**Product**
A low-profile warehouse AGV that drives under a storage rack, lifts it and carries it to a packing station.

**Who needs it**
- A national postal operator is re-equipping its parcel and returns warehouses under a framework tender, 1,500 robots a year.
- Its own fitters maintain the fleet with hand tools. Motors and bearings must be standard trade items.

**The racks**
- Four legs at the corners of a square, 820 mm clear between neighbouring legs.
- Underside 280 mm above the floor, with a code in the middle.
- Two locating holes for 5 mm pins, 314 mm apart, on a line 389 mm from the code.
- Racks stand close together, so a carried rack keeps its heading while the robot turns on the spot beneath it.

**Targets**
- Payload 600 kg, its centre up to 100 mm off the middle and 1 m high.
- 2 m/s empty, 1.5 m/s loaded.
- Rack at least 25 mm clear of the floor within 4 s.
- Rack turned through 90 degrees within 4 s.
- Eight-hour shift on one charge: a quarter of the time driving loaded, a quarter driving empty.
- Robot mass at most 170 kg, the limit of the fitters' lift tables.
- Battery changed by one fitter within 30 minutes.

**Site**
- Dry indoor concrete, with floor codes to steer by and steps of up to 8 mm.
- People walk in the same aisles: ISO 3691-4 applies.
- Existing charging docks: plug centre 140 mm above the floor. Parking error is up to 8 mm sideways and 5 mm in height.

**Cost**
- Works cost of 6,500 euros at most.

**Maker**
- A metal fabrication and machining firm with a plastics moulding shop.
- It can't cast polyurethane.
- Its assembly line has no one to shim or hand-fit parts.

The designer's answer:

**1. Loads that size the robot**

I estimate the robot at 135 kg, so 735 kg moves when loaded. I set the hardest stop at 1.2 m/s², which takes 735 × 1.2 = 882 N at the tyres and 0.94 m from 1.5 m/s. A load 100 mm off the middle adds 600 × 9.81 × 0.1 = 589 Nm.

**2. Fitting between the rack's legs**

- The body is 656 mm wide over its wheel arches and 954 mm long over its contact edges. Its corners sweep a circle of about 1,017 mm. The legs leave 820 mm, and 1,160 mm across the diagonal.
- The load face lies at 250 mm when down and 310 mm when up. Two 5 mm pins stand 21 mm above it, so their tips pass 9 mm under the rack. The plate's bowed edge falls 10 mm short of the pins, so two lugs carry the pins.

**3. Grip that grows with the load**

Two driven wheels on a middle axle turn the robot on the spot, and four casters carry the corners.

- *Drive wheels pressed down by springs alone* lose. At a friction of 0.5 the stop needs 882 / 0.5 = 1,760 N on them. The empty robot weighs 1,320 N, so the springs would lift it off its casters.
- *Linked rockers* win. On each side a rocker carries the drive wheel and front caster, and a lever carries the rear caster. A shackle joins them behind the axle, so both casters press the drive wheel down.

The drive wheels carry about 40% of the loaded robot: 0.4 × 735 × 9.81 = 2,880 N. The stop then asks a friction of 882 / 2,880 = 0.31 before weight shifts forward. The braking force also acts 80 mm below the rocker's pivot, which lightens the wheel. I estimate 0.36 with both, and about 0.4 with the load at its worst place. A small spring on each lever adds grip when empty. The rocker's 2.5 degrees give 230 × tan 2.5° = 10 mm at the wheel.

The chassis rests on four pivot pins, 486 mm apart lengthwise. With the load 100 mm ahead and 1 m high, the offset and the stop together take about 2.6 kN off the rear pins' 3.3 kN, so they stay loaded.

**4. Wheel drives that leave the middle free**

- Starting at 0.5 m/s², with 2% rolling resistance, takes about 510 N, or 23 Nm a wheel. A 750 W servo motor gives 2.4 × 15 × 0.94 = 34 Nm through a 15:1 hub reducer.
- 2 m/s on a 180 mm wheel is 3,180 rpm at the motor, which is rated at 3,000 and may reach 3,600.
- The motors end 62 mm from the centreline, which leaves room for an 84 mm camera box.
- The tyres are natural rubber cured on cast aluminium rims, since the shop can't cast polyurethane. They will wear faster.

**5. Lifting round the cameras**

Two cameras sit back to back on the turning axis and read the floor and rack codes. A single central screw would block them. A scissor with 250 mm arms folded to 40 mm stands at 9 degrees, and needs 6.3 / tan 9.2° = 39 kN of push.

I use two 25 × 5 ball screws, 99.5 mm ahead of and behind the axis. Two motors with separate gearheads would cost more, so one 400 W motor drives both through a 5:1 gearhead and two 2:1 toothed belts.

- Payload, carriage and turntable weigh (600 + 43) × 9.81 = 6.3 kN.
- Four 30 mm posts guide the carriage on bushes 74 mm apart. A load 100 mm to one side puts 589 / 0.074 = 8 kN on the upper bushes and as much on the lower. At a friction of 0.15 that adds 2.4 kN.
- The lift needs 8.7 kN and is rated at 11.
- At 3,000 rpm the plate rises 25 mm/s, so 60 mm takes 2.4 s.

Each nut pushes through a spherical washer and floats sideways, so small errors need no shimming.

**6. Holding the rack still while the body turns**

A slewing bearing with a 115 mm bore lets the upper camera see through. The ring gear caps its outer ring, so bearing and gear overlap in height and the plate lies only 30 mm above the carriage.

An evenly loaded 1 m rack has an inertia of about 100 kg m². Starting it at 1 rad/s² takes 100 Nm plus friction. The second 400 W motor, through 35:1 and 6:1, gives 230 Nm. At 45 degrees/s a quarter turn takes about 2.8 s with its ramps.

The load plate is 12 mm aluminium, about 14 kg. Steel would add 27 kg and endanger the mass limit.

**7. One plate thickness for the chassis**

Base plate, girders and ribs are all laser-cut from 8 mm S355 and welded. This saves sheet stock and set-ups, which serves the cost aim. Welding moves the parts, so the bearing seats, post sockets and pivot seats are cut afterwards. Dowels then place the pivot blocks.

**8. Power, stopping and cables**

- A 48 V, 30 Ah battery feeds two dual drives through a 63 A fuse and two contactors.
- A front laser scanner, a contact edge at each end and two stop buttons feed a safety controller. It also controls the supply to the spring brakes. Reverse is limited to 0.1 m/s, as no scanner looks back.
- The charging socket floats 10 mm sideways and 6 mm in height on rubber mounts, and its funnel gathers 9 mm.
- The 48 V supply runs along the right girder, the 24 V supply and most signals along the left. The turning motor's leads hang in a loop that rolls with the lift.

**9. Making 1,500 a year**

- Covers: two PC-ABS mouldings with 4 mm walls. Each draws toward its own end, so they meet at the axle. Two side slides form the side holes.
- Sheet brackets, trays and belt guards: laser-cut, bent where needed.
- Pins, posts and housings: turned. Pins and guide posts are hardened and ground.
- Rims: sand cast and turned.
- Bought: motors, reducers, screws, bearings, belts, casters, battery and electronics.

**10. Assembly and service**

1. Weld, machine and coat the chassis.
2. Fit posts, cameras, screws, belts and the carriage.
3. Fit levers and rockers, pin the shackles, then add wheels and casters.
4. Fit the slewing bearing, electrics, gear guard and ring gear.
5. Slide on the covers, push on the arches and screw down the plate.

For service the arches pull off and each cover slides away after four screws. With the rear cover and dock bracket off and the strap slack, the battery slides out to the rear.

**11. Check against the brief**

- 600 kg, off centre and 1 m high: met by calculation for lift force, grip and pin loads. Weld life is to be tested.
- Speeds: met; 2 m/s runs the motor above its rated speed but below its top speed.
- Rack clearance: time met, 2.4 s plus short ramps. Height is 30 mm nominal; tilt and sag under an off-centre load must be worked out against the 5 mm to spare.
- Quarter turn: met, about 2.8 s.
- Rack legs: met, 656 mm in 820 and 1,017 in 1,160. Heading: met up to the turntable's 45 degrees/s.
- Rack holes: met for the pins' places, 314 and 389 mm; entering the holes is to be tested. The 9 mm under the rack is thin, so racks must stand flat, away from steps, which the buyer has yet to confirm.
- 8 mm steps: met for wheel travel; climbing is to be tested.
- Eight hours: to be tested with a new battery, missed with a worn one. I estimate 3.1 A for the stated mix with a new battery on smooth concrete, and 27 Ah / 3.1 A = 8.7 h. At the 2% rolling resistance used above, it is about 8 h. A battery down a tenth in capacity gives only 24.3 / 3.1 = 7.8 h, so a larger one must be worked out before release. Unbroken loaded driving lasts only 4 to 5 h.
- Mass: met at about 151 kg of 170, adding up the pieces as drawn. The 135 kg used above is low, so the loads rise 2%; the robot must be weighed.
- Battery change: to be tested.
- Dock: met at 140 mm high, for 8 and 5 mm of error.
- ISO 3691-4: missed, for the three hazards that follow; the rest is to be tested. The gap between plate and deck closes from 76 to 16 mm with no bellows. I accepted this for height and cost, but it can crush a hand, and a warning label and a risk assessment aren't enough: before release, the lift must sense a hand there, stop and rise again. Still to be worked out are a sensing edge that fits into the 16 mm, an input for it, since the two contact edges take both edge inputs of the safety controller, and the force on the hand while the lift stops. The caster wells are open too, and need guards before release. Beside them the covers end about 26 mm above the floor, so fingers can reach the casters. A gap of 4 mm would keep fingers out, but the robot must clear steps of 8 mm. A rigid guard can't do both, so a yielding one has to be worked out and tried. The model has neither the hand sensing nor the caster guards. Turning on the spot also swings the rear corners where only the contact edge senses people: a safe turning speed or a second scanner has to be found.
- Standard trade items: met for the lift screws' 7203 bearings. To be tested for the motors, with their safety encoders, and for the slewing bearing: suppliers must confirm that they are stock sizes.
- Hand tools: met for screws, circlips and belts; changing pressed bushes is to be tried.
- No hand-fitting: not shown. Whether 0.07 mm of play in the guide bushes covers the errors of four posts is still to be calculated.
- Reading codes at speed: to be tested.
- Cost: not costed. The single lift motor, passive rockers and common plate thickness serve it, but each piece must be priced against the 6,500 euros.

design.py (build123d, millimetres) builds the pieces and their assembly, and ends with product, the parts list, where each made piece names the folder of its shop programs. Part 1 of 5:

FILE: design.py
"""Low-profile warehouse AGV: 600 kg under-ride lifting robot. x runs along the axle, +y is ahead."""
import functools
import math

from build123d import *


# Standards
CLEAR = {3: 3.4, 4: 4.5, 5: 5.5, 6: 6.6, 8: 9, 10: 11}  # ISO 273 clearance holes
PITCH = {3: 0.5, 4: 0.7, 5: 0.8, 6: 1, 8: 1.25, 10: 1.5}
CAP_HEAD = {3: (5.5, 2.5), 4: (7, 3), 5: (8.5, 4), 6: (10, 5), 8: (13, 6)}  # ISO 4762: head, key
SMALL_KEY = {3: 2, 4: 2.5, 5: 3, 6: 4, 8: 5, 10: 6}  # ISO 7380 and ISO 10642
SUNK_HEAD = 2.24  # ISO 10642: head over thread
M8_SINK = (15, 8.5)  # DIN 974 counterbore: across, deep
M6_WASHER = (6.4, 12, 1.6)  # ISO 7089
CLINCH_HOLE = 4.2  # self-clinching M3
LEAD_IN = 0.5
EDGE_BREAK = 0.4  # on cut edges that a hand meets
SKIM = 0.5  # milled off a weldment where a part must sit true
SIDES = (1, -1)  # right, left
ON_Z = (Align.CENTER, Align.CENTER, Align.MIN)

# Covers: each is drawn with its end toward +y and leaves its mould that way
HALF_W, HALF_L, END_R, CORNER_R = 319, 463, 750, 70
END_Y = HALF_L - END_R  # centre of the bowed end
DECK_Z, DECK_EDGE_R, SKIRT_Z, SEAM = 219, 14, 22, 5
DRAFT, WALL, POCKET_WALL = 0.6, 4, 3
GATE_Z, GATE_DIMPLE = 68, (6, 0.2)  # the sprue is drilled away below the face that the band lies on: drill, and depth to its shoulder
SHUT_OFF = 3  # lean of the edges along which the mould's halves shut on each other
BROW_IN, BROW_Z, BROW_R = 45, 167, 50  # the arc that leans each end back into the deck
NOSE_FRONT, NOSE_REAR = (52, 34, 16), (78, 76, 6)  # half width at foot and crest, rise over the brow
DECK_GAP_X, DECK_GAP_FRONT, DECK_GAP_REAR, DECK_GAP_R = 214, 163, 218, 12  # the gear guard fills this opening at every height of the lift
WELL_R = 104
SKIRT_SCREW_Y, SKIRT_SCREW_Z, SKIRT_SEAT_D, SKIRT_SEAT = (188, 268), 42, 16, 2
SKIRT_SHOULDER_D, SKIRT_THREAD = 7, 8  # the screws tighten on their shoulders, and leave the plastic unclamped
COVER_FOOT_X, COVER_FOOT = (65, 140, 278), (2, 12, 22)  # ribs by which each end stands on the base plate: thick, reach, high
DECK_POST, DECK_POST_L, DECK_BUFFER = (124, 394), 170, (20, 8)  # two props under the front deck, behind the scanner slot
BOSS_D, BOSS_PILOT = 8.4, 3.3  # for 4.2 tapping screws
PANEL_Y, PANEL_T = 406, 2  # back of the scanner slot
SLOT_X, SLOT_Z, SLOT_TOP, KEYS_X, STOP_TOP = 256, 86, 130, 180, 182
SCOOP = ((-KEYS_X, 441, 162), (-SLOT_X, 418, 88), (-KEYS_X, 412, SLOT_Z))  # the slot runs out along this plane
PANEL_SCREWS = ((-215, 76), (-160, 142), (190, 76), (245, 76), (218, 192))
KEY_Z = 157
KEY_BEVEL, KEY_BEVEL_X, SILL_BEVEL, SILL_BEVEL_X = (13, 6), (45, 176), (-4, 4), 240  # on the slot's lips: height and depth, and their ends
BUTTON_X, BUTTON_D, SWITCH_X, SWITCH_D = 86, 16, 132, 19
SPEAKER_Z, SPEAKER_FIELD_D, SPEAKER_HOLE_D, SPEAKER_RINGS = 161, 50, 2, ((6, 6), (12, 12))
FRONT_STOP = (218, 154)
STOP_HOLE = 22.3  # IEC 60947-5-1
LAMP_X, LAMP_Z, LAMP_W, LAMP_H, FLUTE_PITCH, FLUTE_DEEP = 275, 140, 18, 104, 5, 0.4
CROSS_FLUTES, CROSS_FLUTE_R, CROSS_FLUTE_DEEP = 19, 2.5, 0.25
LAMP_Y, LAMP_SCREW_Z, LAMP_FLANGE, LAMP_WALL = 380, 61, (24, 132), 2
RECESS_W, RECESS_H, RECESS_Z = 140, 76, 140
RECESS_Y, RECESS_DEEP = 443, 27
RECESS_SCREWS = [(x, RECESS_Z + z) for x in (-50, 50) for z in (-48, 48)]
POCKET_X, POCKET_W, POCKET_H, POCKET_Z, POCKET_DEEP = 176, 178, 78, 143, 19
FASCIA_W, FASCIA_H, FASCIA_T, FASCIA_PAD, FASCIA_GRIP = 192, 110, 3, 1.3, 4.6
FASCIA_SCREWS = [(POCKET_X + x, POCKET_Z + z) for x in (-58, 50) for z in (-49, 49)]
SCREEN_AT, SCREEN_W, SCREEN_H, REAR_STOP = (27, 1), 96, 58, (-66, 10)  # on the fascia, from its middle
SCREEN_HOLES, SCREEN_T = (114, 66), 8
BAND_T, BAND_Z, BAND_TOP, BAND_FRONT_TOP, BAND_REAR_TOP, BAND_STEP_R = 2, 57, 192, 80, 97, 8
BAND_FRONT_STEP, BAND_REAR_STEP = 18, 58  # degrees round the corner at which the band drops
ARCH_IN, ARCH_OUT, ARCH_H, ARCH_WALL, ARCH_FOOT = 95, 123, 9, 2, 24
BAND_ARCH_R = ARCH_OUT + 0.5
ARCH_STUD_R, ARCH_STUD_ANGLES, GROMMET_HOLE, GROMMET_LIP, STUD_NECK, STUD_THREAD = 111, (0, 70), 7, 1.5, 4, (2.9, 5.8)
BUMPER_Z, BUMPER_H, BUMPER_T, BUMPER_END, BUMPER_END_R = 38, 36, 14, 6, 50  # it curls into each corner on this radius, and ends at that bearing
RAIL_H, RAIL_T, RAIL_END, RAIL_SCREW_ANGLES, EDGE_LEAD_ANGLE, RAIL_LEAD_HOLE = 16, 4, 45, (-19, -7, 7, 19), 20.5, 8

# Load plate
PLATE_HALF_W, PLATE_HALF_L, PLATE_END_R, PLATE_CORNER_R = 300, 405, 490, 70
PLATE_Z, PLATE_T, PAD_T = 235, 12, 3
EYE_D, BEZEL_EYE, PLATE_PCD, PLATE_SCREWS, PLUG_D, PLUG_T, PLUG_SQUEEZE = 110, 76, 200, 8, 24, 2.5, 0.8
LABEL_Y, LABEL_W, LABEL_L, LABEL_R, LABEL_SINK, LABEL_T = 302, 120, 82, 3.5, 5, 0.5
LUG_X, LUG_W, LUG_Y, PIN_Y, PIN_D, PIN_L, PIN_PRESS = 157, 60, 399, 389, 5, 36, 0.03

# Wheels
WHEEL_D, TYRE_W, TRACK, RIM_D = 180, 50, 580, 140
AXLE_Z = WHEEL_D / 2
WHEEL_PCD, WHEEL_SCREWS, JACK_M, DISC_D, HUB_D, DISC_H = 66, 6, 6, 132, 96, 2
RIM_BORE, RIM_WEB, WHEEL_PILOT = 124, 33, 40

# Chassis, welded from one thickness of plate
BASE_Z, STEEL = 25, 8
FLOOR = BASE_Z + STEEL
SEAT_Z = FLOOR - SKIM
WELL_X, WELL_Y, WELL_CORNER_R, VIEW_D = 222, 85, 3, 70
BASE_WINDOWS = (((125, 0), (130, 68)), ((110, -185), (160, 34)), ((265, 136), (70, 78)))  # middle and size, on each side
GIRDER_X, GIRDER_TOP, GIRDER_END_TOP, GIRDER_NOSE, GIRDER_TOE, GIRDER_ARCH = 212, 185, 108, 22, 10, (46, 160)  # nose and toe: beyond each pin
GIRDER_WINDOWS = (((100, 80), (56, 50)), ((-100, 80), (56, 50)), ((186, 70), (32, 36)), ((-198, 70), (56, 36)), ((82, 136), (32, 34)), ((-82, 136), (32, 34)))
RIB_Y, BELT_RIB_Y, RIB_TOP, RIB_WAIST = 50, 154, 78, 60
RIB_SLOT, RIB_SLOT_Z, RIB_SLOT_X = (76, 18), 52, (146, 50)
SIDE_RAIL_Y, SIDE_RAIL_L, SIDE_RAIL_H = 228, 120, 16

# Casters and rockers
CASTER_D, CASTER_H, CASTER_TRAIL, CASTER_W, CASTER_SWING = 75, 100, 22, 60, 72
CASTER_PLATE, CASTER_HOLES, CASTER_T = (96, 76), (76, 56), 8
FRONT_CASTER, REAR_CASTER = (190, 343), (216, -340)
ARM_X, ARM_T, ARM_RING_R, ARM_WINDOW, SHELF_T, SHELF_EYE = 240, 12, 65, ((146, 96), (84, 44)), 10, 42
ARM_MID = ARM_X + ARM_T / 2
SHELF_LAND = 10  # on the shelf beyond the caster's plate, and on the rocker and the lever below the shelf: room for a fillet weld of 8
PIVOT_Y, LEVER_Y, PIVOT_Z, PIVOT_D, PIVOT_PLAY, ROCK = 230, -256, 80, 20, 0.04, 2.5  # ROCK: degrees for 10 mm at the wheel
PIVOTS = (PIVOT_Y, LEVER_Y)
SHACKLE_Y, SHACKLE_Z, SHACKLE_D, SHACKLE_W, SHACKLE_T, SHACKLE_PLAY, EYE_BORE, EYE_R = -84, (112, 64), 12, 26, 4, 0.5, 14, 15  # SHACKLE_Z: in the rocker, in the lever
LEVER_ROCK = ROCK * (PIVOT_Y - SHACKLE_Y) / (SHACKLE_Y - LEVER_Y)
HUB_OD, HUB_L, HUB_BORE, BUSH_WALL, BUSH_PRESS = 36, 50, 23, 1.5, 0.06
BLOCK_X, BLOCK_T, BLOCK_L, BLOCK_FOOT, BLOCK_SCREW_Y, BLOCK_PAD = 274, 20, 74, 18, 28, (28, 92, 10)
DOWEL_Y, DOWEL_L, DOWEL_PLAY, DOWEL_DRILL, DOWEL_DEEP = 16, 16, 0.02, 4.8, 12
CLIP_T, CLIP_GROOVE = 1.2, (19, 1.5)  # DIN 471 for a shaft of 20
SMALL_CLIP_T, SMALL_CLIP_GROOVE = 1, (11.5, 1.1)  # DIN 471 for a shaft of 12
SPRING_X, SPRING_Y, SPRING_OD, SPRING_WIRE, SPRING_COILS, SPRING_L, SPRING_FREE = 270, -128, 28, 2.5, 10, 75, 110
FORK_Z, FORK_W, FORK_L, FORK_TIP, FORK_SLOT = 87, 51, 44, 17, 16
STEM_D, SHOULDER_D, CAP_D, CAP_T = 12, 24, 20, 6
BUFFER_H, BUFFER_SQUEEZE = 12, 3
SPRING_Z = FORK_Z + STEEL
ROCK_TRAVEL = round((SPRING_Y - LEVER_Y + CAP_D / 2) * math.tan(math.radians(LEVER_ROCK)), 1)

# Servo motors: flange, spigot, screw circle, screw, shaft, shaft length, stator, brake, encoder, power plug behind the flange
MOTOR_750 = (80, 70, 90, 6, 19, 35, 90, 35, 23, 100)
MOTOR_400 = (60, 50, 70, 5, 14, 30, 80, 33, 22, 55)
MOTOR_FLANGE, MOTOR_PLUG = 8, (24, 18)
REDUCER_D, REDUCER_NOSE, REDUCER_FLANGE, REDUCER_PCD, REDUCER_BACK = 90, 50, (128, 8), 112, 30
REDUCER_FACE = (TRACK - TYRE_W) / 2 + RIM_WEB - ARM_X
HEAD_W, HEAD_SPIGOT, HEAD_PCD, HEAD_DROP, HEAD_REACH = 66, 50, 70, 57, 60  # right-angle gearheads
HEAD_SHAFT, HEAD_SHOULDER, HEAD_SEAT, HEAD_KEY, HEAD_KEY_L, HUB_MOUTH = 16, 5, 28, 5, 25, 22
KEY_DEPTH = {5: (3, 2.3), 6: (3.5, 2.8)}  # DIN 6885: in the shaft, in the hub

# Lift: two screws, one each side of the load's axis
STROKE, OVERRUN = 60, 2  # between the limit sensors, and on to each hard stop
SCREW_Y, SCREW_D, SCREW_LEAD, JOURNAL_D, JOURNAL_KEY = 99.5, 25, 5, 17, 5  # SCREW_Y suits two stock belts, and leaves the long one 4 of slack for its idler
NUT_Z, NUT_D, NUT_L, NUT_FLANGE, NUT_PCD, NUT_SINK, NUT_THREAD = 102, 40, 40, (62, 10), 51, (9.5, 5.5), (5, 14)  # DIN 69051
NUT_SEAT = NUT_Z + NUT_FLANGE[1]
BEARING_Z, BEARING_OD, BEARING_B, BEARING_BALLS = 32, 40, 12, (28.5, 6.5)  # two 7203 B, back to back
BEARING_TOP = BEARING_Z + 2 * BEARING_B
LOCK_D, LOCK_FACE, LOCK_H, TAB_T, TAB_W, TAB_ROOT = 28, 24, 5, 1, 4, 7  # DIN 981 KM 3 and DIN 5406 MB 3
BORE_CLIP_T, BORE_CLIP_GROOVE = 1.75, (42.5, 1.85)  # DIN 472 for a bore of 40
HOUSING_D, HOUSING_FLANGE, HOUSING_PCD, HOUSING_Z, HOUSING_TOP, HOUSING_PAD = 50, (82, 10), 68, 27, 61, 86
CUP_D, CUP_HEAD, CUP_PCD, CUP_BORE, CUP_RECESS = 62, (80, 22), 68, 28, 4
SWIVEL_D, SWIVEL_BORES, SWIVEL_R, SWIVEL_CONE, SWIVEL_H, SWIVEL_PAD = 56, (31, 35), 41, (49, 12), 18.5, 60  # DIN 6319 C and D, size 31
GUIDE_SCREW, GUIDE_SCREW_HOLE, GUIDE_SCREW_SINK = (8, 20), 10, (15, 7)  # ISO 7379 shoulder; it has 1 of play every way
BELT_PITCH, BELT_TEETH, BELT_W, BELT_CENTRES, SMALL_PULLEY, LARGE_PULLEY = 5, (80, 160), 15, 108.3, 24, 48  # HTD 5M
PULLEY_Z, PULLEY_L, PULLEY_HUB, BELT_TRACK, MOTOR_HUB, SPACER_D = 62, 37, 30, 18, 3, 25
PULLEY_TOP = PULLEY_Z + PULLEY_L
LIFT_Y, LIFT_Z = SCREW_Y + BELT_CENTRES, PULLEY_TOP + MOTOR_HUB + HEAD_SHOULDER
BRACKET_T, BRACKET_HALF, BRACKET_FOOT, BRACKET_L, BRACKET_SLOTS = 4, 48, 82, 72, (138, 44)
IDLER, IDLER_TEETH, IDLER_SLOT, IDLER_TONGUE = (26.4, 154), 20, (12, 32), 10  # from end to end of its slot it takes up 6 of the long belt's length
IDLER_SPINDLE, IDLER_COLLAR, IDLER_THREAD = 10, 16, 14
POST_GRID, POST_D, POST_FIT, POST_PLAY, POST_SOCKET_D, POST_SOCKET_H = (300, 230), 30, 0.03, 0.07, 50, 29  # play in the socket, and in the bushes
SLEEVE_D, SLEEVE_BORE, SLEEVE_MOUTH, SLEEVE_GUIDE, SLEEVE_COLLAR, GUIDE_BUSH_L = 45, 34, 38, 96, (50, 6), 20
STOP_D, STOP_T = 37, 6
END_THREADS = ((8, 16), (6, 14))  # size and depth, in the foot and the top of the posts
SLEEVE_Z = FLOOR + POST_SOCKET_H + OVERRUN
POST_TOP = SLEEVE_Z + SLEEVE_GUIDE + STROKE + OVERRUN
CARRIAGE_Z, CARRIAGE_T, CARRIAGE_EYE, GLASS_D, GLASS_PCD, GLASS_T = 193, 12, 84, 108, 96, 3
CARRIAGE_TOP = CARRIAGE_Z + CARRIAGE_T
SENSOR_L, SENSOR_GAP, LIMIT_X, LIMIT_T, LIMIT_SCREWS = 40, 1, -115, 3, ((22, -12), (22, 12))
LIMIT_Z, LIMIT_SLOT = (SLEEVE_Z, SLEEVE_Z + STROKE), (4, 8.5)
BELT_GUARD_Y, BELT_GUARD_L, BELT_GUARD_HALF, BELT_GUARD_FOOT, BELT_GUARD_H, BELT_GUARD_T = 114, 110, 54, 72, 81.5, 1.5
END_GUARD_Y, END_GUARD_W, END_GUARD_FOOT, SIDE_GUARD_X = 249, 82, 24, 45

# Turntable
SLEW_BORE, SLEW_OD, SLEW_B, SLEW_STEP, SLEW_BALLS, SLEW_PCD = 115, 225, 22, 2, 170, 138
SLEW_PILOT, SLEW_SINK = 160, 3  # the inner ring stands in a recess of the carriage, which fixes the mesh
SLEW_UNDER, SEAT_OVER = 0.08, 0.04  # both rings' pilots are f7 and their seats H8, drawn at mid tolerance
SLEW_TOP = CARRIAGE_TOP + SLEW_B + SLEW_STEP
MODULE, GEAR_TEETH, PINION_TEETH, GEAR_W, BACKLASH = 2.5, 120, 20, 20, 0.1
SLEW_SEAT, GEAR_SEAT, GEAR_EYE = SLEW_PILOT + SEAT_OVER, SLEW_OD + SEAT_OVER, EYE_D + 2
GEAR_MOUTH, GEAR_FIT_L = SLEW_OD + 4, 4  # the gear's seat is short, so that it can't cock
GEAR_Z, PINION_Y = PLATE_Z - GEAR_W, -MODULE * (GEAR_TEETH + PINION_TEETH) / 2
PINION_HUB, PINION_L = (32, 15), 33  # its top stays 4 under the load plate
HOME_R, HOME_ANGLE, HOME_D, GEAR_CLAMP_PCD = 135, -60, 10, 244
GEAR_GUARD_GAP, GEAR_GUARD_H, GEAR_GUARD_SKIRT, GEAR_GUARD_WALL, GEAR_GUARD_PCD = 4, 26, 55, 3, 260  # a gap of 4 admits no finger, ISO 13857
GEAR_GUARD_EYE = SLEW_OD + 12  # clear of the turning ring, whatever the moulding's shrinkage

# Cameras
CAMERA_BOX, CAMERA_ROOM, CAMERA_NECK_H, CAMERA_BOX_SCREWS, CAMERA_BOX_THREAD = (84, 47), (76, 43), 75, (68, 68), (5, 10)  # box and room: across, high
FLOOR_GLASS_D, FLOOR_GLASS_PLAY, LIGHT_SOCKET_SLOT = 79.5, 0.5, (20, 8)
CAMERA_W, CAMERA_H, CAMERA_FOOT, CAMERA_EARS, CAMERA_SCREWS, LENS_D = 42, 30, 5, (54, 12), (32, 32), 22
LIGHT_D, LIGHT_SOCKET = 74, (-10, 27)

# Electrics
BATTERY, BATTERY_Y, CRADLE_T, CRADLE_SCREWS = (288, 160, 164), -297, 3, (236, 120)
BATTERY_Z = FLOOR + CRADLE_T
STRAP_Y, STRAP_W, STRAP_T, STRAP_SCREW_X, BATTERY_PLAY, FOAM_T, FOAM_SQUEEZE = -256, 30, 3, 166, 0.5, 6, 2
CHARGE_NOSE, CHARGE_HOLES, CHARGE_FLANGE, CHARGE_FLOAT = (100, 50), (120, 48), 6, (10, 6)  # it floats so far sideways, and up or down
CHARGE_MOUTH, CHARGE_FUNNEL, CHARGE_GUIDE = -20, (16, 30), 7  # funnel: deep, degrees; then the plug runs straight before it meets a blade
BLADE, BLADE_X, BLADE_L, BLADE_ROOT, CHARGE_PIN = (22, 8), 20, 12, 6, (3, 8)
CHARGE_FLOOR = CHARGE_MOUTH + CHARGE_FUNNEL[0] + CHARGE_GUIDE + BLADE_L
DOCK_T, DOCK_W, DOCK_FOOT, DOCK_SCREW, MOUNT_D, MOUNT_H = 6, 144, 56, (42, 60), 15, 20
DOCK_Y = BATTERY_Y - BATTERY[1] / 2 - BATTERY_PLAY
BRAKE_RESISTOR, BRAKE_RESISTOR_AT, PRECHARGE, PRECHARGE_Y, RESISTOR_EAR = (90, 40, 20), (147, 205), (50, 18, 14), -187, 6
SCANNER_Y, SCANNER_W, SCANNER_H, SCANNER_HEAD_D, SCANNER_PLATE_T, SCANNER_SCREW_X = 420, 60, 44, 50, 4, (20, 46)
DRIVE, DRIVE_X, DRIVE_Y, DRIVE_SCREWS = (88, 112, 44), 48, 317, ((0, -61), (0, 61))
TRAY_Y, TRAY_Z, TRAY_W, TRAY_L, TRAY_T, TRAY_POSTS = 309, 143, 456, 116, 2, (206, 80)
TRAY_TOP = TRAY_Z + TRAY_T
BOARD, BOARD_T, BOARD_X, BOARD_HOLES, BOARD_LIFT = (180, 100), 1.6, 121, (170, 56), 8
SOCKET_PITCH, SOCKET_Y, SOCKET_H, POLE_H, PLUS_M, MINUS_M = 17, 43, 10, 7, 5, 4  # a minus lug doesn't go on a plus screw
# Series and ways. Only the six control sockets take each other's plugs, and they are wired alike, on one bus.
SOCKET_KINDS = {"Control socket": ("XH", 4), "Drive socket": ("XH", 6), "Supply socket": ("VH", 2), "Speaker socket": ("PH", 2), "Link socket": ("PH", 3),
                "Light output socket": ("PH", 4), "Lamp output socket": ("PH", 5), "Service lead socket": ("PH", 6), "Sensor socket": ("PH", 9)}
SOCKET_SERIES = {"XH": (2.5, 2.4, 5.75, 3), "PH": (2, 1.9, 4.5, 2), "VH": (3.96, 0, 8.5, 10)}  # JST: pitch, length over its ways, width, amperes
CONTROL_SOCKETS = {lead: (piece, ((k - 4.5) * SOCKET_PITCH, edge * SOCKET_Y)) for lead, piece, k, edge in (
    ("safety link", "Link socket", 0, -1), ("display", "Control socket", 1, -1), ("battery", "Control socket", 2, -1), ("floor camera", "Control socket", 3, -1),
    ("rack camera", "Control socket", 4, -1), ("lights", "Light output socket", 5, -1), ("sensors", "Sensor socket", 7, -1),
    ("lamps", "Lamp output socket", 0, 1), ("scanner", "Control socket", 1, 1), ("service", "Service lead socket", 2, 1), ("speaker", "Speaker socket", 4, 1),
    ("drives", "Drive socket", 6.5, 1), ("supply", "Supply socket", 8, 1), ("radio", "Control socket", 9, 1))}
POWER_SOCKETS = {"Converter socket": (50, -SOCKET_Y), "Feed socket": (70, -SOCKET_Y), "Distribution socket": (70, SOCKET_Y), "Switch socket": (50, SOCKET_Y)}
SOCKET_WAYS = dict(zip(POWER_SOCKETS, (5, 2, 4, 3)))  # no plug fits another's socket
PLUS_POLES = [(-40, -SOCKET_Y), (-12, SOCKET_Y), (-75, SOCKET_Y)]  # battery, right drive, left drive
MINUS_POLES = [(-70, -SOCKET_Y), (-33, SOCKET_Y), (-54, SOCKET_Y)]
POLE_PINS = (1.85, 4.43)  # holes and pitch of a terminal's nine pins
SUPPLY_PIN_HOLE = 1.7
LID_HALF, LID_L, LID_H, LID_T, LID_SCREWS = 92, 68, 30, 1, (202, 48)
RADIO_SCREWS = ((0, -42), (0, 42))
SHELF_X, SHELF_Y, SHELF_Z, SHELF_SIZE, GEAR_SHELF_T, SHELF_POSTS = 249, -265, 128, (110, 196), 6, ((296, -330), (202, -232), (296, -176))
SWITCHGEAR_X, FOOT_T = 262, 3
TERMINAL_Y, TERMINAL_H, TERMINAL_PITCH, FUSE_PITCH, LINK_PITCH, LINK_T, RING_T, CONTACTOR_SCREW_X = -345, 52, 26, 30, 40, 2, 0.8, 31
CONTACTOR_Y = [TERMINAL_Y + FUSE_PITCH + TERMINAL_PITCH / 2 + k * (TERMINAL_PITCH + LINK_PITCH) for k in range(2)]
SAFETY_Y, SAFETY_H, CONVERTER_Y, MODULE_H, MODULE_SCREW_X = -315, 32, -212, 28, 35
BRAKE_RELAY = (-209, -318)
LOGIC_FUSE, LOGIC_FUSE_H, LOGIC_FUSE_LEAD, LOGIC_FUSE_SCREW = (211, -305), 18, 10, 22
SWITCHGEAR_Z = SHELF_Z + GEAR_SHELF_T
DUCT_Z, DUCT_W, DUCT_L, DUCT_T, DUCT_SCREW_Y, DUCT_SCREW_Z = 188, 41, 260, 1.5, 60, 175

# Harness
BEND = 3.2  # bend radius over diameter
MAIN_D, WHEEL_CABLE_D, SMALL_CABLE_D, CHARGE_D, ENCODER_D, BUS_D, WIRE_D = 7, 9, 7, 6, 5, 4, 3
LANE_Z, UPPER_LANE_Z, LANE_X, LANE_PITCH, CROSSING_Z = DUCT_Z + 4, DUCT_Z + 9, GIRDER_X + 14, 5, 206  # in the ducts, and close under the deck
UNDER_CARRIAGE, OVER_MOTOR, UNDER_LIFT, OVER_LIFT, OVER_DRIVE, UNDER_TRAY, OVER_BOARD = 168, 176, 118, 200, 102, 128, 180
UNDER_SKIRT, PAST_SKIRT, BEHIND_SKIRT = 140, 171, -226  # clear of the gear guard: a height, and two y
TIE_X, TIE_STEM, TIE_HALF, TIE_BAR, TIE_T, TIE_SCREW_Z = (-92, 140), 30, 54, 14, 3, 72
TIE_DROP = UNDER_CARRIAGE - UNDER_SKIRT  # the front one stands so much lower
SCANNER_DROP = (10 - DECK_POST[0], DECK_POST[1] - 7.5)  # the scanner's safety lead is tied down the left deck post, clear of the caster's swing
LOOP_Y, LOOP_Z = (-130, -66), 55  # the turntable motor's leads hang in a loop that rolls with the lift


# ---------------------------------------------------------------- shared geometry
def polar(radius, angle):
    return radius * math.cos(math.radians(angle)), radius * math.sin(math.radians(angle))


def circle_of(pcd, count, start=0, centre=(0, 0)):
    return [(centre[0] + x, centre[1] + y) for x, y in (polar(pcd / 2, start + k * 360 / count) for k in range(count))]


def corners(size, centre=(0, 0)):
    return [(centre[0] + i * size[0] / 2, centre[1] + j * size[1] / 2) for i in SIDES for j in SIDES]


def frame(origin, z_dir, x_dir):
    return Location(Plane(origin, x_dir=x_dir, z_dir=z_dir))


def facing(y):
    """An upright plane at y whose own x and y are the product's x and z; it looks toward -y."""
    return Plane.XZ.offset(-y)


def polygon(points, radius=0, plane=Plane.XY):
    with BuildSketch(plane) as shape:
        with BuildLine():
            Polyline(*points, close=True)
        make_face()
        if radius:
            fillet(shape.vertices(), radius)
    return shape.sketch


def rounded(width, height, radius, at=(0, 0), plane=Plane.XY):
    with BuildSketch(plane) as shape:
        with Locations(at):
            RectangleRounded(width, height, radius)
    return shape.sketch


def turned(*points, mode=Mode.ADD):
    """Revolves a half section of (radius, z) about z."""
    revolve(polygon(points, plane=Plane.XZ), Axis.Z, mode=mode)


def rod(d, z0, z1, at=((0, 0),), mode=Mode.ADD):
    with Locations(*[(x, y, z0) for x, y in at]):
        Cylinder(d / 2, z1 - z0, align=ON_Z, mode=mode)


def holes(d, z0, z1, at=((0, 0),)):
    rod(d, z0, z1, at, Mode.SUBTRACT)


def block(width, length, z0, z1, at=((0, 0),), radius=1, mode=Mode.ADD):
    for spot in at:
        extrude(rounded(width, length, radius, spot, Plane.XY.offset(z0)), z1 - z0, mode=mode)


def bored(d, z, depth, at=(0, 0)):
    """A bore with a lead-in, from the face at z to that depth below it (negative: above)."""
    c = math.copysign(LEAD_IN, depth)
    with BuildPart(mode=Mode.PRIVATE) as bore:
        turned((0, z), (d / 2 + LEAD_IN, z), (d / 2, z - c), (d / 2, z - depth), (0, z - depth))
    with Locations(at):
        add(bore.part, mode=Mode.SUBTRACT)


def countersunk(m, z, at, way=1):
    """Through holes for ISO 10642 screws whose heads lie at z, on top (way 1) or underneath (-1)."""
    with Locations(*[Location((x, y, z), (0 if way > 0 else 180, 0, 0)) for x, y in at]):
        CounterSinkHole(CLEAR[m] / 2, SUNK_HEAD * m / 2, counter_sink_angle=90)


def blind_thread(m, depth, z, at=((0, 0),), way=1):
    """Tapped to depth from the face at z, and drilled three pitches further."""
    core, end = round(m - PITCH[m] + 0.01, 1) / 2, depth + 3 * PITCH[m]
    with BuildPart(mode=Mode.PRIVATE) as hole:
        turned((0, 0), (m / 2, 0), (m / 2, -way * depth), (core, -way * depth), (core, -way * end), (0, -way * (end + 0.6 * core)))
    with Locations(*[(x, y, z) for x, y in at]):
        add(hole.part, mode=Mode.SUBTRACT)


def folded(points, thickness, radius, width):
    """A strip of that width along y, bent to a middle line of (x, z) with that inside radius."""
    with BuildSketch(Plane.XZ) as section:
        with BuildLine():
            FilletPolyline(*points, radius=radius + thickness / 2)
        trace(line_width=thickness)
    extrude(section.sketch, width / 2, both=True)


def hat(half, foot, height, thickness):
    """Middle line of a top hat that stands on z = 0."""
    low, high = thickness / 2, height - thickness / 2
    return [(-foot, low), (-half, low), (-half, high), (half, high), (half, low), (foot, low)]


def keyway(d, key, z0, z1):
    """A hub's keyway toward +x."""
    with Locations((0, 0, z0)):
        Box(d / 2 + KEY_DEPTH[key][1], key, z1 - z0, align=(Align.MIN, Align.CENTER, Align.MIN), mode=Mode.SUBTRACT)


def fitted_key(d, key, z0, z1, mode=Mode.ADD):
    """A round-ended key in a shaft, toward +x."""
    with BuildSketch(Plane.YZ.offset(d / 2 - KEY_DEPTH[key][0])) as outline:
        with Locations((0, (z0 + z1) / 2)):
            SlotOverall(z1 - z0, key, rotation=90)
    extrude(outline.sketch, key, mode=mode)


def gear_outline(teeth):
    """Involute teeth of 20 degrees, one of them on +x."""
    pitch_r = MODULE * teeth / 2
    base_r, root_r, tip_r = pitch_r * math.cos(math.radians(20)), pitch_r - 1.25 * MODULE, pitch_r + MODULE
    involute = lambda r: math.degrees(math.tan(math.acos(base_r / r)) - math.acos(base_r / r))
    half = lambda r: 90 / teeth - math.degrees(BACKLASH / 2 / pitch_r) + involute(pitch_r) - involute(max(r, base_r))
    flank = (max(root_r, base_r), pitch_r, tip_r)
    edges = []
    for k in range(teeth):
        at = lambda r, side, tooth=k: polar(r, tooth * 360 / teeth + side * half(r))
        for side in SIDES:
            edges.append(Edge.make_three_point_arc(*[at(r, side) for r in flank]))
            if root_r < base_r:
                edges.append(Edge.make_line(at(root_r, side), at(base_r, side)))
        edges += [Edge.make_line(at(tip_r, -1), at(tip_r, 1)), Edge.make_line(at(root_r, 1), at(root_r, -1, k + 1))]
    return Face(Wire(edges))


def bush_section(bore, outside, length, c=LEAD_IN):
    """Half section of a tube with all four edges chamfered."""
    a, b = bore / 2, outside / 2
    return [(a + c, 0), (b - c, 0), (b, c), (b, length - c), (b - c, length), (a + c, length), (a, length - c), (a, c)]


def both_sides(*spots):
    return [(side * x, y) for side in SIDES for x, y in spots]


def shifted(spots, by):
    return [(x + by[0], y + by[1]) for x, y in spots]


# ---------------------------------------------------------------- skin
def corner_centre(half_w=HALF_W, half_l=HALF_L, end_r=END_R, corner_r=CORNER_R, taper=DRAFT):
    """Centre of the corner between a side and a bowed end, and the bearing at which the corner meets that end."""
    across = half_w * math.cos(math.radians(taper)) - corner_r + (end_r - half_l) * math.sin(math.radians(taper))
    bearing = taper + math.degrees(math.acos(across / (end_r - corner_r)))
    return Vector(0, half_l - end_r) + Vector(polar(end_r - corner_r, bearing)), bearing


def half_plan(out=0, sizes=(HALF_W, HALF_L, END_R, CORNER_R, DRAFT), start=-10):
    """The outline from above, from y = start to the end, grown by out."""
    half_w, half_l, _, corner_r, taper = sizes
    centre, bearing = corner_centre(*sizes)
    side, middle, end = [centre + Vector(polar(corner_r + out, a)) for a in (taper, (taper + bearing) / 2, bearing)]
    foot = Vector(side.X + (side.Y - start) * math.tan(math.radians(taper)), start)
    other = lambda p: (-p.X, p.Y)
    with BuildSketch() as plan:
        with BuildLine():
            Polyline(other(side), other(foot), foot, side)
            ThreePointArc(side, middle, end)
            ThreePointArc(end, (0, half_l + out), other(end))
            ThreePointArc(other(end), other(middle), other(side))
        make_face()
    return plan.sketch


def on_end(x, z, out=0):
    """A place on the bowed end: its z points out of the wall, its y up."""
    normal = Vector(x / END_R, math.sqrt(1 - (x / END_R) ** 2))
    return frame(Vector(0, END_Y, z) + normal * (END_R + out), normal, (-normal.Y, normal.X, 0))


def on_side(side, y, z, out=0):
    """A place on the side wall: its z points out of the wall, its y up."""
    x, lean = polar(1, math.copysign(DRAFT, y))
    normal = Vector(side * x, lean)
    return frame(Vector(side * (HALF_W - abs(y * lean / x)), y, z) + normal * out, normal, (-normal.Y, normal.X, 0))


def sloped(z, fall):
    """The plane through height z at the axle that falls by this angle toward the end."""
    return Plane((0, 0, z), x_dir=(1, 0, 0), z_dir=(0, *polar(1, 90 - fall)))


def brow_waste(inset, rise):
    """What lies outside the brow's arc, all along the end."""
    y, z, r = HALF_L - BROW_IN, BROW_Z + rise, BROW_R - inset
    with BuildPart() as waste:
        with BuildSketch(Plane.YZ) as arc:
            with Locations((y, z)):
                Rectangle(2 * BROW_R, 2 * BROW_R, align=Align.MIN)
                Circle(r, mode=Mode.SUBTRACT)
        revolve(axis=Axis((0, END_Y, 0), (0, 0, 1)), revolution_arc=80)
    return waste.part.rotate(Axis((0, END_Y, 0), (0, 0, 1)), -40)


@functools.cache
def skin(nose, inset=0):
    """One half of the body as a solid; with inset, the room that far inside it."""
    foot, crest, rise = nose
    nose_face = lambda y, flare: polygon([(s * (w + flare - inset), z) for s, w, z in ((1, 2 * foot - crest, 2 * BAND_TOP - DECK_Z), (1, crest, DECK_Z), (-1, crest, DECK_Z), (-1, 2 * foot - crest, 2 * BAND_TOP - DECK_Z))], plane=facing(y))
    with BuildPart() as brow:
        add(brow_waste(inset, 0))
        loft([nose_face(HALF_L + 5, -2), nose_face(HALF_L - 60, 20)], ruled=True, mode=Mode.SUBTRACT)
    with BuildPart() as body:
        extrude(half_plan(-inset, start=-10 - inset), DECK_Z + 10, dir=(0, 0, 1))
        split(bisect_by=sloped(DECK_Z - inset, DRAFT), keep=Keep.BOTTOM)
        fillet([e for e in body.faces().sort_by(Axis.Z)[-1].edges() if e.center().Y > 0], DECK_EDGE_R - inset)
        add(brow.part, mode=Mode.SUBTRACT)
        add(brow_waste(inset, rise), mode=Mode.SUBTRACT)
    return body.part


def drawn_out(outline, reach=100):
    """An upright outline swept out through the end of a cover, widening by one degree of draft."""
    wide = Face(outline.face().outer_wire().offset_2d(reach * math.tan(math.radians(1)), Kind.INTERSECTION)).translate((0, reach, 0))
    with BuildPart() as prism:
        extrude(wide if wide.normal_at().Y < 0 else -wide, reach + 5, taper=1)
        split(bisect_by=facing(outline.face().center().Y), keep=Keep.BOTTOM)
    return prism.part


def deck_opening(inset=0, z=0):
    """The lift's opening from above. It narrows toward each end, so that the covers' moulds shut along it on a taper."""
    right = [(DECK_GAP_X - inset - abs(y) * math.tan(math.radians(SHUT_OFF)), y) for y in (inset - DECK_GAP_REAR, 0, DECK_GAP_FRONT - inset)]
    with BuildSketch(Plane.XY.offset(z)) as opening:
        add(polygon(right + [(-x, y) for x, y in reversed(right)]))
        fillet([v for v in opening.vertices() if abs(v.Y) > 1], DECK_GAP_R - inset)
    return opening.sketch


def deck_gap(turn=0):
    with BuildPart() as gap:
        extrude(deck_opening(z=DECK_Z - 20), 30, dir=(0, 0, 1))
    return gap.part.rotate(Axis.Z, turn)


def cover_feet():
    """Drafted ribs inside the end wall; a ramp leads each onto the base plate."""
    thick, reach, high = COVER_FOOT
    centre, bearing = corner_centre()
    inset, slope = WALL + 0.5, math.tan(math.radians(1))
    with BuildPart() as feet:
        for x in COVER_FOOT_X:
            on_bow = x < centre.X + polar(CORNER_R - inset, bearing)[0]
            edge = END_Y + math.sqrt((END_R - inset) ** 2 - x ** 2) if on_bow else centre.Y + math.sqrt((CORNER_R - inset) ** 2 - (x - centre.X) ** 2)
            sections = []
            for along, ramp in ((-reach, 2), (4 - reach, 0), (reach, 0)):
                half, low, top = thick / 2 + along * slope, FLOOR + ramp - along * slope, FLOOR + high + along * slope
                sections.append(polygon([(x - half, low), (x + half, low), (x + half, top), (x - half, top)], plane=facing(edge + along)))
            loft(sections, ruled=True)
        mirror(about=Plane.YZ)
    return feet.part


def wheel_well():
    """A half round whose top and foot open toward the seam, so that it draws along y."""
    with BuildPart() as well:
        with BuildSketch(Plane.YZ):
            with Locations((-2, AXLE_Z)):
                Circle(WELL_R)
                Rectangle(2 * WELL_R, AXLE_Z, align=(Align.CENTER, Align.MAX))
        extrude(amount=HALF_W + 10, both=True)
    return well.part


def bosses(spots, y, d, taper):
    """Cones along y from the plane at y out through the wall: screw bosses, or their pilot holes."""
    with BuildPart() as cones:
        with Locations(*[frame((x, y, z), (0, 1, 0), (1, 0, 0)) for x, z in spots]):
            Cone(d / 2, d / 2 + 70 * math.tan(math.radians(taper)), 70, align=ON_Z)
    return cones.part


def fascia_place():
    return on_end(POCKET_X, POCKET_Z, -POCKET_DEEP)


def fascia_y(x):
    plane = Plane(fascia_place())
    return plane.origin.Y - (x - plane.origin.X) * plane.z_dir.X / plane.z_dir.Y


def lip_bevel(z, height, depth, left, right, grow):
    """A bevel on the bowed end's edge at height z, between two x."""
    section = [(HALF_L - grow - depth, z), (HALF_L - grow + depth, z), (HALF_L - grow + depth, z + 2 * height)]
    with BuildPart() as bevel:
        revolve(polygon(section, plane=Plane.YZ).rotate(Axis((0, END_Y, 0), (0, 0, 1)), -30), Axis((0, END_Y, 0), (0, 0, 1)), 60)
        add(drawn_out(rounded(right - left + 2 * grow, 6 * abs(height), 1, ((left + right) / 2, z), facing(PANEL_Y))), mode=Mode.INTERSECT)
    return bevel.part


def scanner_slot(grow=0):
    """With the stop button's bay at one end."""
    slot = [(-KEYS_X - grow, SLOT_Z - grow), (SLOT_X + grow, SLOT_Z - grow), (SLOT_X + grow, STOP_TOP + grow), (KEYS_X - grow, STOP_TOP + grow), (KEYS_X - grow, SLOT_TOP + grow), (-KEYS_X - grow, SLOT_TOP + grow)]
    return drawn_out(polygon(slot, 3, facing(PANEL_Y)))


@functools.cache
def front_pockets(grow=0):
    """The scanner slot with a scoop at its other end; its sill is bevelled, and so is its top each side of the speaker."""
    a, b, c = map(Vector, SCOOP)
    ramp = Plane(a, z_dir=(c - a).cross(b - a))
    with BuildPart() as scoop:
        add(drawn_out(polygon([(-SLOT_X - grow, SLOT_Z - grow), (4 - KEYS_X + grow, SLOT_Z - grow), (4 - KEYS_X + grow, STOP_TOP), (-SLOT_X - grow, STOP_TOP)], plane=facing(PANEL_Y))))
        split(bisect_by=ramp.offset(-grow))
    with BuildPart() as pockets:
        add(scanner_slot(grow))
        add(scoop.part)
        add(lip_bevel(SLOT_Z, *SILL_BEVEL, -SILL_BEVEL_X, SILL_BEVEL_X, grow))
        for side in SIDES:
            add(lip_bevel(SLOT_TOP, *KEY_BEVEL, *sorted(side * x for x in KEY_BEVEL_X), grow))
    return pockets.part


@functools.cache
def rear_pockets(grow=0):
    """The display's pocket and the mouth of the charging recess."""
    with BuildPart() as pockets:
        add(drawn_out(rounded(POCKET_W + 2 * grow, POCKET_H + 2 * grow, 5 + grow, (POCKET_X, POCKET_Z), facing(LAMP_Y + 10))))
        split(bisect_by=Plane(fascia_place()))
        add(drawn_out(rounded(RECESS_W + 2 * grow, RECESS_H + 2 * grow, 4 + grow, (0, RECESS_Z), facing(RECESS_Y))))
    return pockets.part


@functools.cache
def front_windows():
    """Lamp windows, and the speaker's sunk field with its sound holes."""
    with BuildPart() as windows:
        for side in SIDES:
            add(drawn_out(rounded(LAMP_W + 0.4, LAMP_H + 0.4, 2, (side * LAMP_X, LAMP_Z), facing(LAMP_Y + 15))))
        with Locations(frame((0, HALF_L - 1.5, SPEAKER_Z), (0, 1, 0), (1, 0, 0))):
            Cone(SPEAKER_FIELD_D / 2 - 1, SPEAKER_FIELD_D / 2 + 1, 3, align=ON_Z)
            rod(SPEAKER_HOLE_D, -5, 1, [(0, 0)] + [spot for r, count in SPEAKER_RINGS for spot in circle_of(2 * r, count)])
    return windows.part


def scanner_notch():
    """The scanner's head comes up through the slot's floor."""
    with BuildPart() as notch:
        half = SCANNER_HEAD_D / 2 + 2.5
        right = [(half + (SCANNER_Y - y) * math.tan(math.radians(SHUT_OFF)), y) for y in (PANEL_Y - 40, SCANNER_Y + half)]
        extrude(polygon(right + [(-x, y) for x, y in reversed(right)], SCANNER_HEAD_D / 2, Plane.XY.offset(SLOT_Z - 8)), 12, dir=(0, 0, 1))
    return notch.part


def skirt_screw_places(out=0):
    return [on_side(side, y, SKIRT_SCREW_Z, out) for side in SIDES for y in SKIRT_SCREW_Y]


def arch_stud_spots():
    """About the axle: along, up, and out from the seam's width."""
    return [(y, z, -y * math.tan(math.radians(DRAFT))) for y, z in (polar(ARCH_STUD_R, a) for a in ARCH_STUD_ANGLES)]


def arch_stud_places(ends=(1,)):
    return [frame((side * (HALF_W + out), end * y, AXLE_Z + z), (side, 0, 0), (0, 1, 0)) for side in SIDES for end in ends for y, z, out in arch_stud_spots()]


def rail_screw_places(out=0):
    return [on_end(polar(END_R, a)[1], BUMPER_Z, out) for a in RAIL_SCREW_ANGLES]


def edge_lead_places(out=0):
    return [on_end(side * polar(END_R, EDGE_LEAD_ANGLE)[1], BUMPER_Z, out) for side in SIDES]


def key_places(x, out=0):
    return [on_end(side * x, KEY_Z, out) for side in SIDES]


def side_holes():
    """What the mould's side slides form: the skirt screws' seats, and the holes for the wheel arches' grommets."""
    with BuildPart() as pins:
        with Locations(*skirt_screw_places(-SKIRT_SEAT)):
            Cone(SKIRT_SEAT_D / 2 - 0.3, SKIRT_SEAT_D / 2 + 0.3, 2 * SKIRT_SEAT, align=ON_Z)
            Cone(SKIRT_SHOULDER_D / 2 + 0.1, SKIRT_SHOULDER_D / 2 + 0.5, 2 * WALL)
        with Locations(*arch_stud_places()):
            Cone(GROMMET_HOLE / 2 - 0.05, GROMMET_HOLE / 2 + 0.1, 2 * WALL + 2)
    return pins.part


def gate_dimple():
    d, deep = GATE_DIMPLE
    with BuildPart() as dimple:
        turned((0, 1), (d / 2, 1), (d / 2, -deep), (0, -deep - 0.3 * d))
    return on_end(0, GATE_Z) * dimple.part


def cover(nose, pockets, collars, screws, gap):
    """A half shell with its feet, its pockets' walls and the bosses behind them. collars: the pockets whose walls stand square on the end, and are blended into it; screws: (spots, y of the bosses' ends)."""
    with BuildPart() as room:
        add(skin(nose, WALL))
        add(collars(POCKET_WALL), mode=Mode.SUBTRACT)
        fillet(room.edges(Select.NEW), POCKET_WALL / 2)
    with BuildPart() as pilots:
        for spots, y in screws:
            add(bosses(spots, y - 1, BOSS_PILOT + 0.1, -DRAFT))
        add(skin(nose, WALL), mode=Mode.INTERSECT)
    with BuildPart() as inside:
        add(pockets(POCKET_WALL))
        add(cover_feet())
        for spots, y in screws:
            add(bosses(spots, y, BOSS_D, DRAFT))
        add(skin(nose, WALL / 2), mode=Mode.INTERSECT)
    with BuildPart() as shell:
        add(skin(nose))
        add(room.part, mode=Mode.SUBTRACT)
        split(bisect_by=sloped(SKIRT_Z, -DRAFT))
        split(bisect_by=facing(SEAM / 2), keep=Keep.BOTTOM)
        add(inside.part)
        for waste in (pockets(), pilots.part, gap, wheel_well()):
            add(waste, mode=Mode.SUBTRACT)
    return shell.part


def lamp_screws():
    return corners((2 * LAMP_X, 2 * LAMP_SCREW_Z), (0, LAMP_Z))

@functools.cache
def front_moulding():
    with BuildPart() as shell:
        add(cover(NOSE_FRONT, front_pockets, scanner_slot, [(PANEL_SCREWS, PANEL_Y), (lamp_screws(), LAMP_Y)], deck_gap()))
        for waste in (front_windows(), scanner_notch(), side_holes()):
            add(waste, mode=Mode.SUBTRACT)
    return shell.part


@functools.cache
def rear_moulding():
    screws = [(RECESS_SCREWS, RECESS_Y)] + [([(x, z)], fascia_y(x) + FASCIA_PAD) for x, z in FASCIA_SCREWS]
    with BuildPart() as shell:
        add(cover(NOSE_REAR, rear_pockets, rear_pockets, screws, deck_gap(180)))
        add(side_holes(), mode=Mode.SUBTRACT)
    return shell.part


def make_front_cover():
    with BuildPart() as shell:
        add(front_moulding())
        add(gate_dimple(), mode=Mode.SUBTRACT)
        for places, d in ((rail_screw_places() + edge_lead_places()[1:], CLEAR[4]), (key_places(BUTTON_X), BUTTON_D + 0.5), (key_places(SWITCH_X), SWITCH_D + 0.5)):
            with Locations(*places):
                Cylinder(d / 2, 2 * WALL + 2, mode=Mode.SUBTRACT)
    return shell.part


def make_rear_cover():
    with BuildPart() as shell:
        add(rear_moulding())
        add(gate_dimple(), mode=Mode.SUBTRACT)
        with Locations(*rail_screw_places(), edge_lead_places()[0]):
            Cylinder(CLEAR[4] / 2, 2 * WALL + 2, mode=Mode.SUBTRACT)
    return shell.part


def fascia_screw_places():
    """Where the fascia's screws bear, in the cover's frame."""
    return [frame((x, fascia_y(x) + FASCIA_PAD - FASCIA_GRIP, z), (0, -1, 0), (1, 0, 0)) for x, z in FASCIA_SCREWS]


def make_display_fascia():
    """Its face lies on z = 0. Slanted pads take the screws, which run along the cover's draw."""
    seats = [fascia_place().inverse() * place for place in fascia_screw_places()]
    pad_d, reach = BOSS_D + 2, 2 * FASCIA_T
    middles = [tuple((seat * Pos(0, 0, -FASCIA_GRIP / 2)).position)[:2] for seat in seats]
    with BuildPart() as fascia:
        block(FASCIA_W, FASCIA_H, -FASCIA_T, 0, radius=6)
        holes(pad_d, -FASCIA_T, 0, middles)
        for seat, middle in zip(seats, middles):
            with BuildPart():
                rod(pad_d, -reach, reach, [middle])
                split(bisect_by=Plane(seat), keep=Keep.BOTTOM)
                split(bisect_by=Plane(seat).offset(-FASCIA_GRIP))
        extrude(rounded(SCREEN_W + 10, SCREEN_H + 10, 5, SCREEN_AT), 1, taper=30)  # bezel
        block(SCREEN_W, SCREEN_H, -FASCIA_T, 1, [SCREEN_AT], mode=Mode.SUBTRACT)
        with Locations(*[(x, y, -FASCIA_T - SCREEN_T) for x, y in corners(SCREEN_HOLES, SCREEN_AT)]):
            Cone(2.9, 3.1, SCREEN_T, align=ON_Z)
            Cone(1.2, 1.1, SCREEN_T + 0.8, align=ON_Z, mode=Mode.SUBTRACT)
        holes(5.8, -reach, reach, middles)
        holes(STOP_HOLE, -FASCIA_T, 0, [REAR_STOP])
    return fascia.part


def recess_room(grow=0):
    with BuildPart() as room:
        extrude(rounded(RECESS_W + 2 * grow, RECESS_H + 2 * grow, 4 + grow), RECESS_DEEP + grow, taper=3)
        fillet(room.edges().group_by(Axis.Z)[-1], POCKET_WALL / 2 + grow)
    return room.part


def make_recess_liner():
    """A cup that stands on its flange; the charging socket looks through its floor without touching it."""
    with BuildPart() as liner:
        block(RECESS_W + 10, RECESS_H + 32, 0, POCKET_WALL, radius=6)
        add(recess_room(POCKET_WALL))
        fillet(liner.faces().filter_by_position(Axis.Z, POCKET_WALL, POCKET_WALL)[0].inner_wires()[0].edges(), POCKET_WALL / 2)
        add(recess_room(), mode=Mode.SUBTRACT)
        holes(CLEAR[4], 0, POCKET_WALL, [(x, z - RECESS_Z) for x, z in RECESS_SCREWS])
        block(*[size + 2 * play for size, play in zip(CHARGE_NOSE, CHARGE_FLOAT)], RECESS_DEEP, RECESS_DEEP + POCKET_WALL, radius=4, mode=Mode.SUBTRACT)
    return liner.part


def lens_face(inset=0):
    return Plane(lamp_places()[0].inverse() * on_end(LAMP_X, LAMP_Z, -inset))


def lens_body(inset=0):
    """The lamp's prism, cut off along the cover's corner; with inset, its hollow."""
    with BuildPart() as body:
        extrude(rounded(LAMP_W + 1 - 2 * inset, LAMP_H + 1 - 2 * inset, 3.5 - inset, plane=Plane.XY.offset(-LAMP_WALL)), 45, taper=1)
        split(bisect_by=lens_face(inset), keep=Keep.BOTTOM)
        if inset:
            fillet(body.faces().sort_by(Axis.Z)[-1].edges(), inset / 2)
    return body.part


def lamp_places():
    return [frame((side * LAMP_X, LAMP_Y, LAMP_Z), (0, 1, 0), (side, 0, 0)) for side in SIDES]


def make_lamp_lens():
    with BuildPart() as lens:
        block(*LAMP_FLANGE, -LAMP_WALL, 0, radius=5)
        add(lens_body())
        fillet(lens.faces().filter_by_position(Axis.Z, 0, 0)[0].inner_wires()[0].edges(), LAMP_WALL / 2)
        add(lens_body(LAMP_WALL), mode=Mode.SUBTRACT)
        with Locations(lens_face(FLUTE_DEEP - FLUTE_PITCH)), GridLocations(FLUTE_PITCH, 0, 3, 1):  # flutes spread the light
            Cylinder(FLUTE_PITCH, LAMP_H + 2, rotation=(90, 0, 0), mode=Mode.SUBTRACT)
        with Locations(lens_face(CROSS_FLUTE_DEEP - CROSS_FLUTE_R)), GridLocations(0, FLUTE_PITCH, 1, CROSS_FLUTES):
            Cylinder(CROSS_FLUTE_R, 2 * LAMP_W, rotation=(0, 90, 0), mode=Mode.SUBTRACT)
        holes(CLEAR[4], -LAMP_WALL, 0, [(0, side * LAMP_SCREW_Z) for side in SIDES])
    return lens.part


def make_front_panel():
    """Closes the scanner slot from behind and carries the front stop button."""
    left, right, low, high, notch = -228, SLOT_X + 4, SLOT_Z - 17, STOP_TOP + 17, SCANNER_W / 2 + 3
    with BuildPart() as panel:
        extrude(polygon([(left, low), (-notch, low), (-notch, SLOT_TOP), (notch, SLOT_TOP), (notch, low), (right, low), (right, STOP_TOP + 4), (right - 13, high), (KEYS_X - 6, high), (KEYS_X - 6, SLOT_TOP + 18), (-KEYS_X, SLOT_TOP + 18), (left, SLOT_Z)], 3), PANEL_T, dir=(0, 0, 1))
        holes(CLEAR[4], 0, PANEL_T, PANEL_SCREWS)
        holes(STOP_HOLE, 0, PANEL_T, [FRONT_STOP])
    return panel.part


def on_corner(side, bearing, z, out=0):
    """A place on a corner: its z points out of the wall, its x toward the end."""
    centre, _ = corner_centre()
    x, y = polar(1, bearing)
    return frame((side * (centre.X + x * (CORNER_R + out)), centre.Y + y * (CORNER_R + out), z), (side * x, y, 0), (-side * y, x, 0))


def hoop(inner, outer, z0, z1):
    """A strip that follows the plan between two offsets."""
    with BuildPart() as strip:
        with BuildSketch(Plane.XY.offset(z0)):
            add(half_plan(outer))
            add(half_plan(inner, start=-20), mode=Mode.SUBTRACT)
        extrude(amount=z1 - z0, dir=(0, 0, 1))
    return strip.part


def band(top, step):
    """A rub strip round one end: tall along the sides, low under the fascia."""
    beyond = on_corner(1, step + 10, 0).position.X
    with BuildPart() as strip:
        add(hoop(0, BAND_T, BAND_Z, BAND_TOP))
        with BuildSketch(Plane.YZ):
            with Locations((0, AXLE_Z)):
                Circle(BAND_ARCH_R)
                Rectangle(2 * BAND_ARCH_R, AXLE_Z, align=(Align.CENTER, Align.MAX))
        extrude(amount=HALF_W + 10, both=True, mode=Mode.SUBTRACT)
        for side in SIDES:
            extrude(rounded(3 * BAND_STEP_R, BAND_TOP, BAND_STEP_R, (1.5 * BAND_STEP_R, 0), Plane(on_corner(side, step, top + BAND_TOP / 2))), 10, both=True, mode=Mode.SUBTRACT)
        with Locations((0, HALF_L, top)):
            Box(2 * beyond, HALF_L, BAND_TOP, align=ON_Z, mode=Mode.SUBTRACT)
    return strip.part


def make_front_band():
    return band(BAND_FRONT_TOP, BAND_FRONT_STEP)


def make_rear_band():
    return band(BAND_REAR_TOP, BAND_REAR_STEP)


def arch_body(inset=0):
    """The arch as a solid on z = 0, about the axle: a half ring on two legs; with inset, its hollow."""
    section = [(ARCH_IN + inset, 0), (ARCH_OUT - inset, 0), (ARCH_OUT - 0.2 - inset, 3.5 - inset / 2), (ARCH_OUT - 7 - inset / 2, ARCH_H - inset), (ARCH_IN + 3 + inset / 2, ARCH_H - inset), (ARCH_IN + 0.3 + inset, ARCH_H - 2.5 - inset / 2)]
    leg = AXLE_Z - ARCH_FOOT - inset
    with BuildPart() as body:
        revolve(polygon(section, plane=Plane.XZ), Axis.Z, 180)
        for side in SIDES:
            extrude(polygon([(side * r, z) for r, z in section], plane=Plane.XZ), AXLE_Z, dir=(0, -1, 0))
        split(bisect_by=Plane((0, -leg, 0), z_dir=(0, *polar(1, -15))))
        if inset:
            fillet([e for e in body.edges() if e.center().Z > 0.1], inset / 2)
    return body.part


def make_wheel_arch():
    """Pushed on last, over the seam; its four ball studs hold both covers in line."""
    with BuildPart() as arch:
        add(arch_body())
        add(arch_body(ARCH_WALL), mode=Mode.SUBTRACT)
        for x, y, out in arch_stud_spots():  # bosses that rest on the grommets
            end = out + GROMMET_LIP
            with Locations((x, y, end), (-x, y, end)):
                Cone(2.9, 3.1, ARCH_H - 1 - end, align=ON_Z)
                fillet(arch.edges(Select.NEW), ARCH_WALL / 4)
                Cone(1.2, 1.1, ARCH_H - ARCH_WALL + 0.5 - end, align=ON_Z, mode=Mode.SUBTRACT)
    return arch.part


def round_the_end(section, corner_section, start, radius=CORNER_R):
    """Carries sections of (out from the wall, z) round the bowed end and, on that radius, round both corners."""
    centre, bearing = corner_centre()
    centre += Vector(polar(CORNER_R - radius, bearing))
    upright = lambda a: Plane(centre + Vector(polar(radius, a)), x_dir=(*polar(1, a), 0), z_dir=(*polar(1, a - 90), 0))
    with BuildPart() as strip:
        revolve(upright(start) * corner_section, Axis(centre, (0, 0, 1)), bearing - start)
        mirror(about=Plane.YZ)
        revolve(upright(bearing) * section, Axis((0, END_Y, 0), (0, 0, 1)), 180 - 2 * bearing)
    return strip.part


def rail_bar():
    section = polygon([(out, BUMPER_Z + side * RAIL_H / 2) for out, side in ((0, -1), (RAIL_T, -1), (RAIL_T, 1), (0, 1))])
    return round_the_end(section, section, RAIL_END)


def make_bumper_rail():
    with BuildPart() as rail:
        add(rail_bar())
        with Locations(*rail_screw_places()):
            Cylinder(2, 3 * RAIL_T, mode=Mode.SUBTRACT)
        with Locations(*edge_lead_places()):
            Cylinder(RAIL_LEAD_HOLE / 2, 3 * RAIL_T, mode=Mode.SUBTRACT)
    return rail.part


def make_safety_edge():
    """Two lips with the switching strip behind them, which run out into the corners."""
    with BuildSketch() as lips:
        with Locations((BUMPER_T / 4 - 1, BUMPER_Z)):
            Rectangle(BUMPER_T / 2 + 2, BUMPER_H)
        with Locations(*[(BUMPER_T / 2, BUMPER_Z + side * BUMPER_H / 4) for side in SIDES]):
            RectangleRounded(BUMPER_T, BUMPER_H / 2 - 1, 6)
    with BuildSketch() as section:
        add(lips.sketch)
        with Locations((0, BUMPER_Z)):
            Rectangle(2 * RAIL_T + 2.4, 5, mode=Mode.SUBTRACT)
    with BuildPart() as edge:
        add(round_the_end(section.sketch, lips.sketch, BUMPER_END, BUMPER_END_R))
        extrude(half_plan(), BAND_Z, dir=(0, 0, 1), mode=Mode.SUBTRACT)
        add(rail_bar(), mode=Mode.SUBTRACT)
    return edge.part


def plate_plan():
    with BuildSketch() as plan:
        add(half_plan(sizes=(PLATE_HALF_W, PLATE_HALF_L, PLATE_END_R, PLATE_CORNER_R, 0), start=0))
        mirror(about=Plane.XZ)
        with Locations(*[(side * LUG_X, LUG_Y - LUG_W / 2) for side in SIDES]):
            RectangleRounded(LUG_W, LUG_W, 3)
        Circle(EYE_D / 2, mode=Mode.SUBTRACT)
    return plan.sketch


def pin_spots():
    return [(side * LUG_X, PIN_Y) for side in SIDES]


def make_load_plate():
    with BuildPart() as plate:
        extrude(plate_plan(), PLATE_T, dir=(0, 0, 1))
        countersunk(8, PLATE_T, circle_of(PLATE_PCD, PLATE_SCREWS))
        holes(PIN_D - PIN_PRESS, 0, PLATE_T, pin_spots())
        block(LABEL_W, LABEL_L, PLATE_T - LABEL_SINK, PLATE_T, [(0, LABEL_Y)], LABEL_R, Mode.SUBTRACT)
    return plate.part


def make_plate_pad():
    with BuildPart() as pad:
        extrude(plate_plan(), PAD_T, dir=(0, 0, 1))
        holes(PLUG_D, 0, PAD_T, circle_of(PLATE_PCD, PLATE_SCREWS))
        holes(PIN_D + 1, 0, PAD_T, pin_spots())
        block(LABEL_W, LABEL_L, 0, PAD_T, [(0, LABEL_Y)], LABEL_R, Mode.SUBTRACT)
    return pad.part


def make_pad_plug():
    """Pushed into the pad over a screw, and prised out to take the plate off."""
    with BuildPart() as plug:
        rod(PLUG_D + PLUG_SQUEEZE, 0, PLUG_T)
    return plug.part


def make_rating_plate():
    with BuildPart() as label:
        block(LABEL_W - 6, LABEL_L - 6, 0, LABEL_T, radius=2)
    return label.part
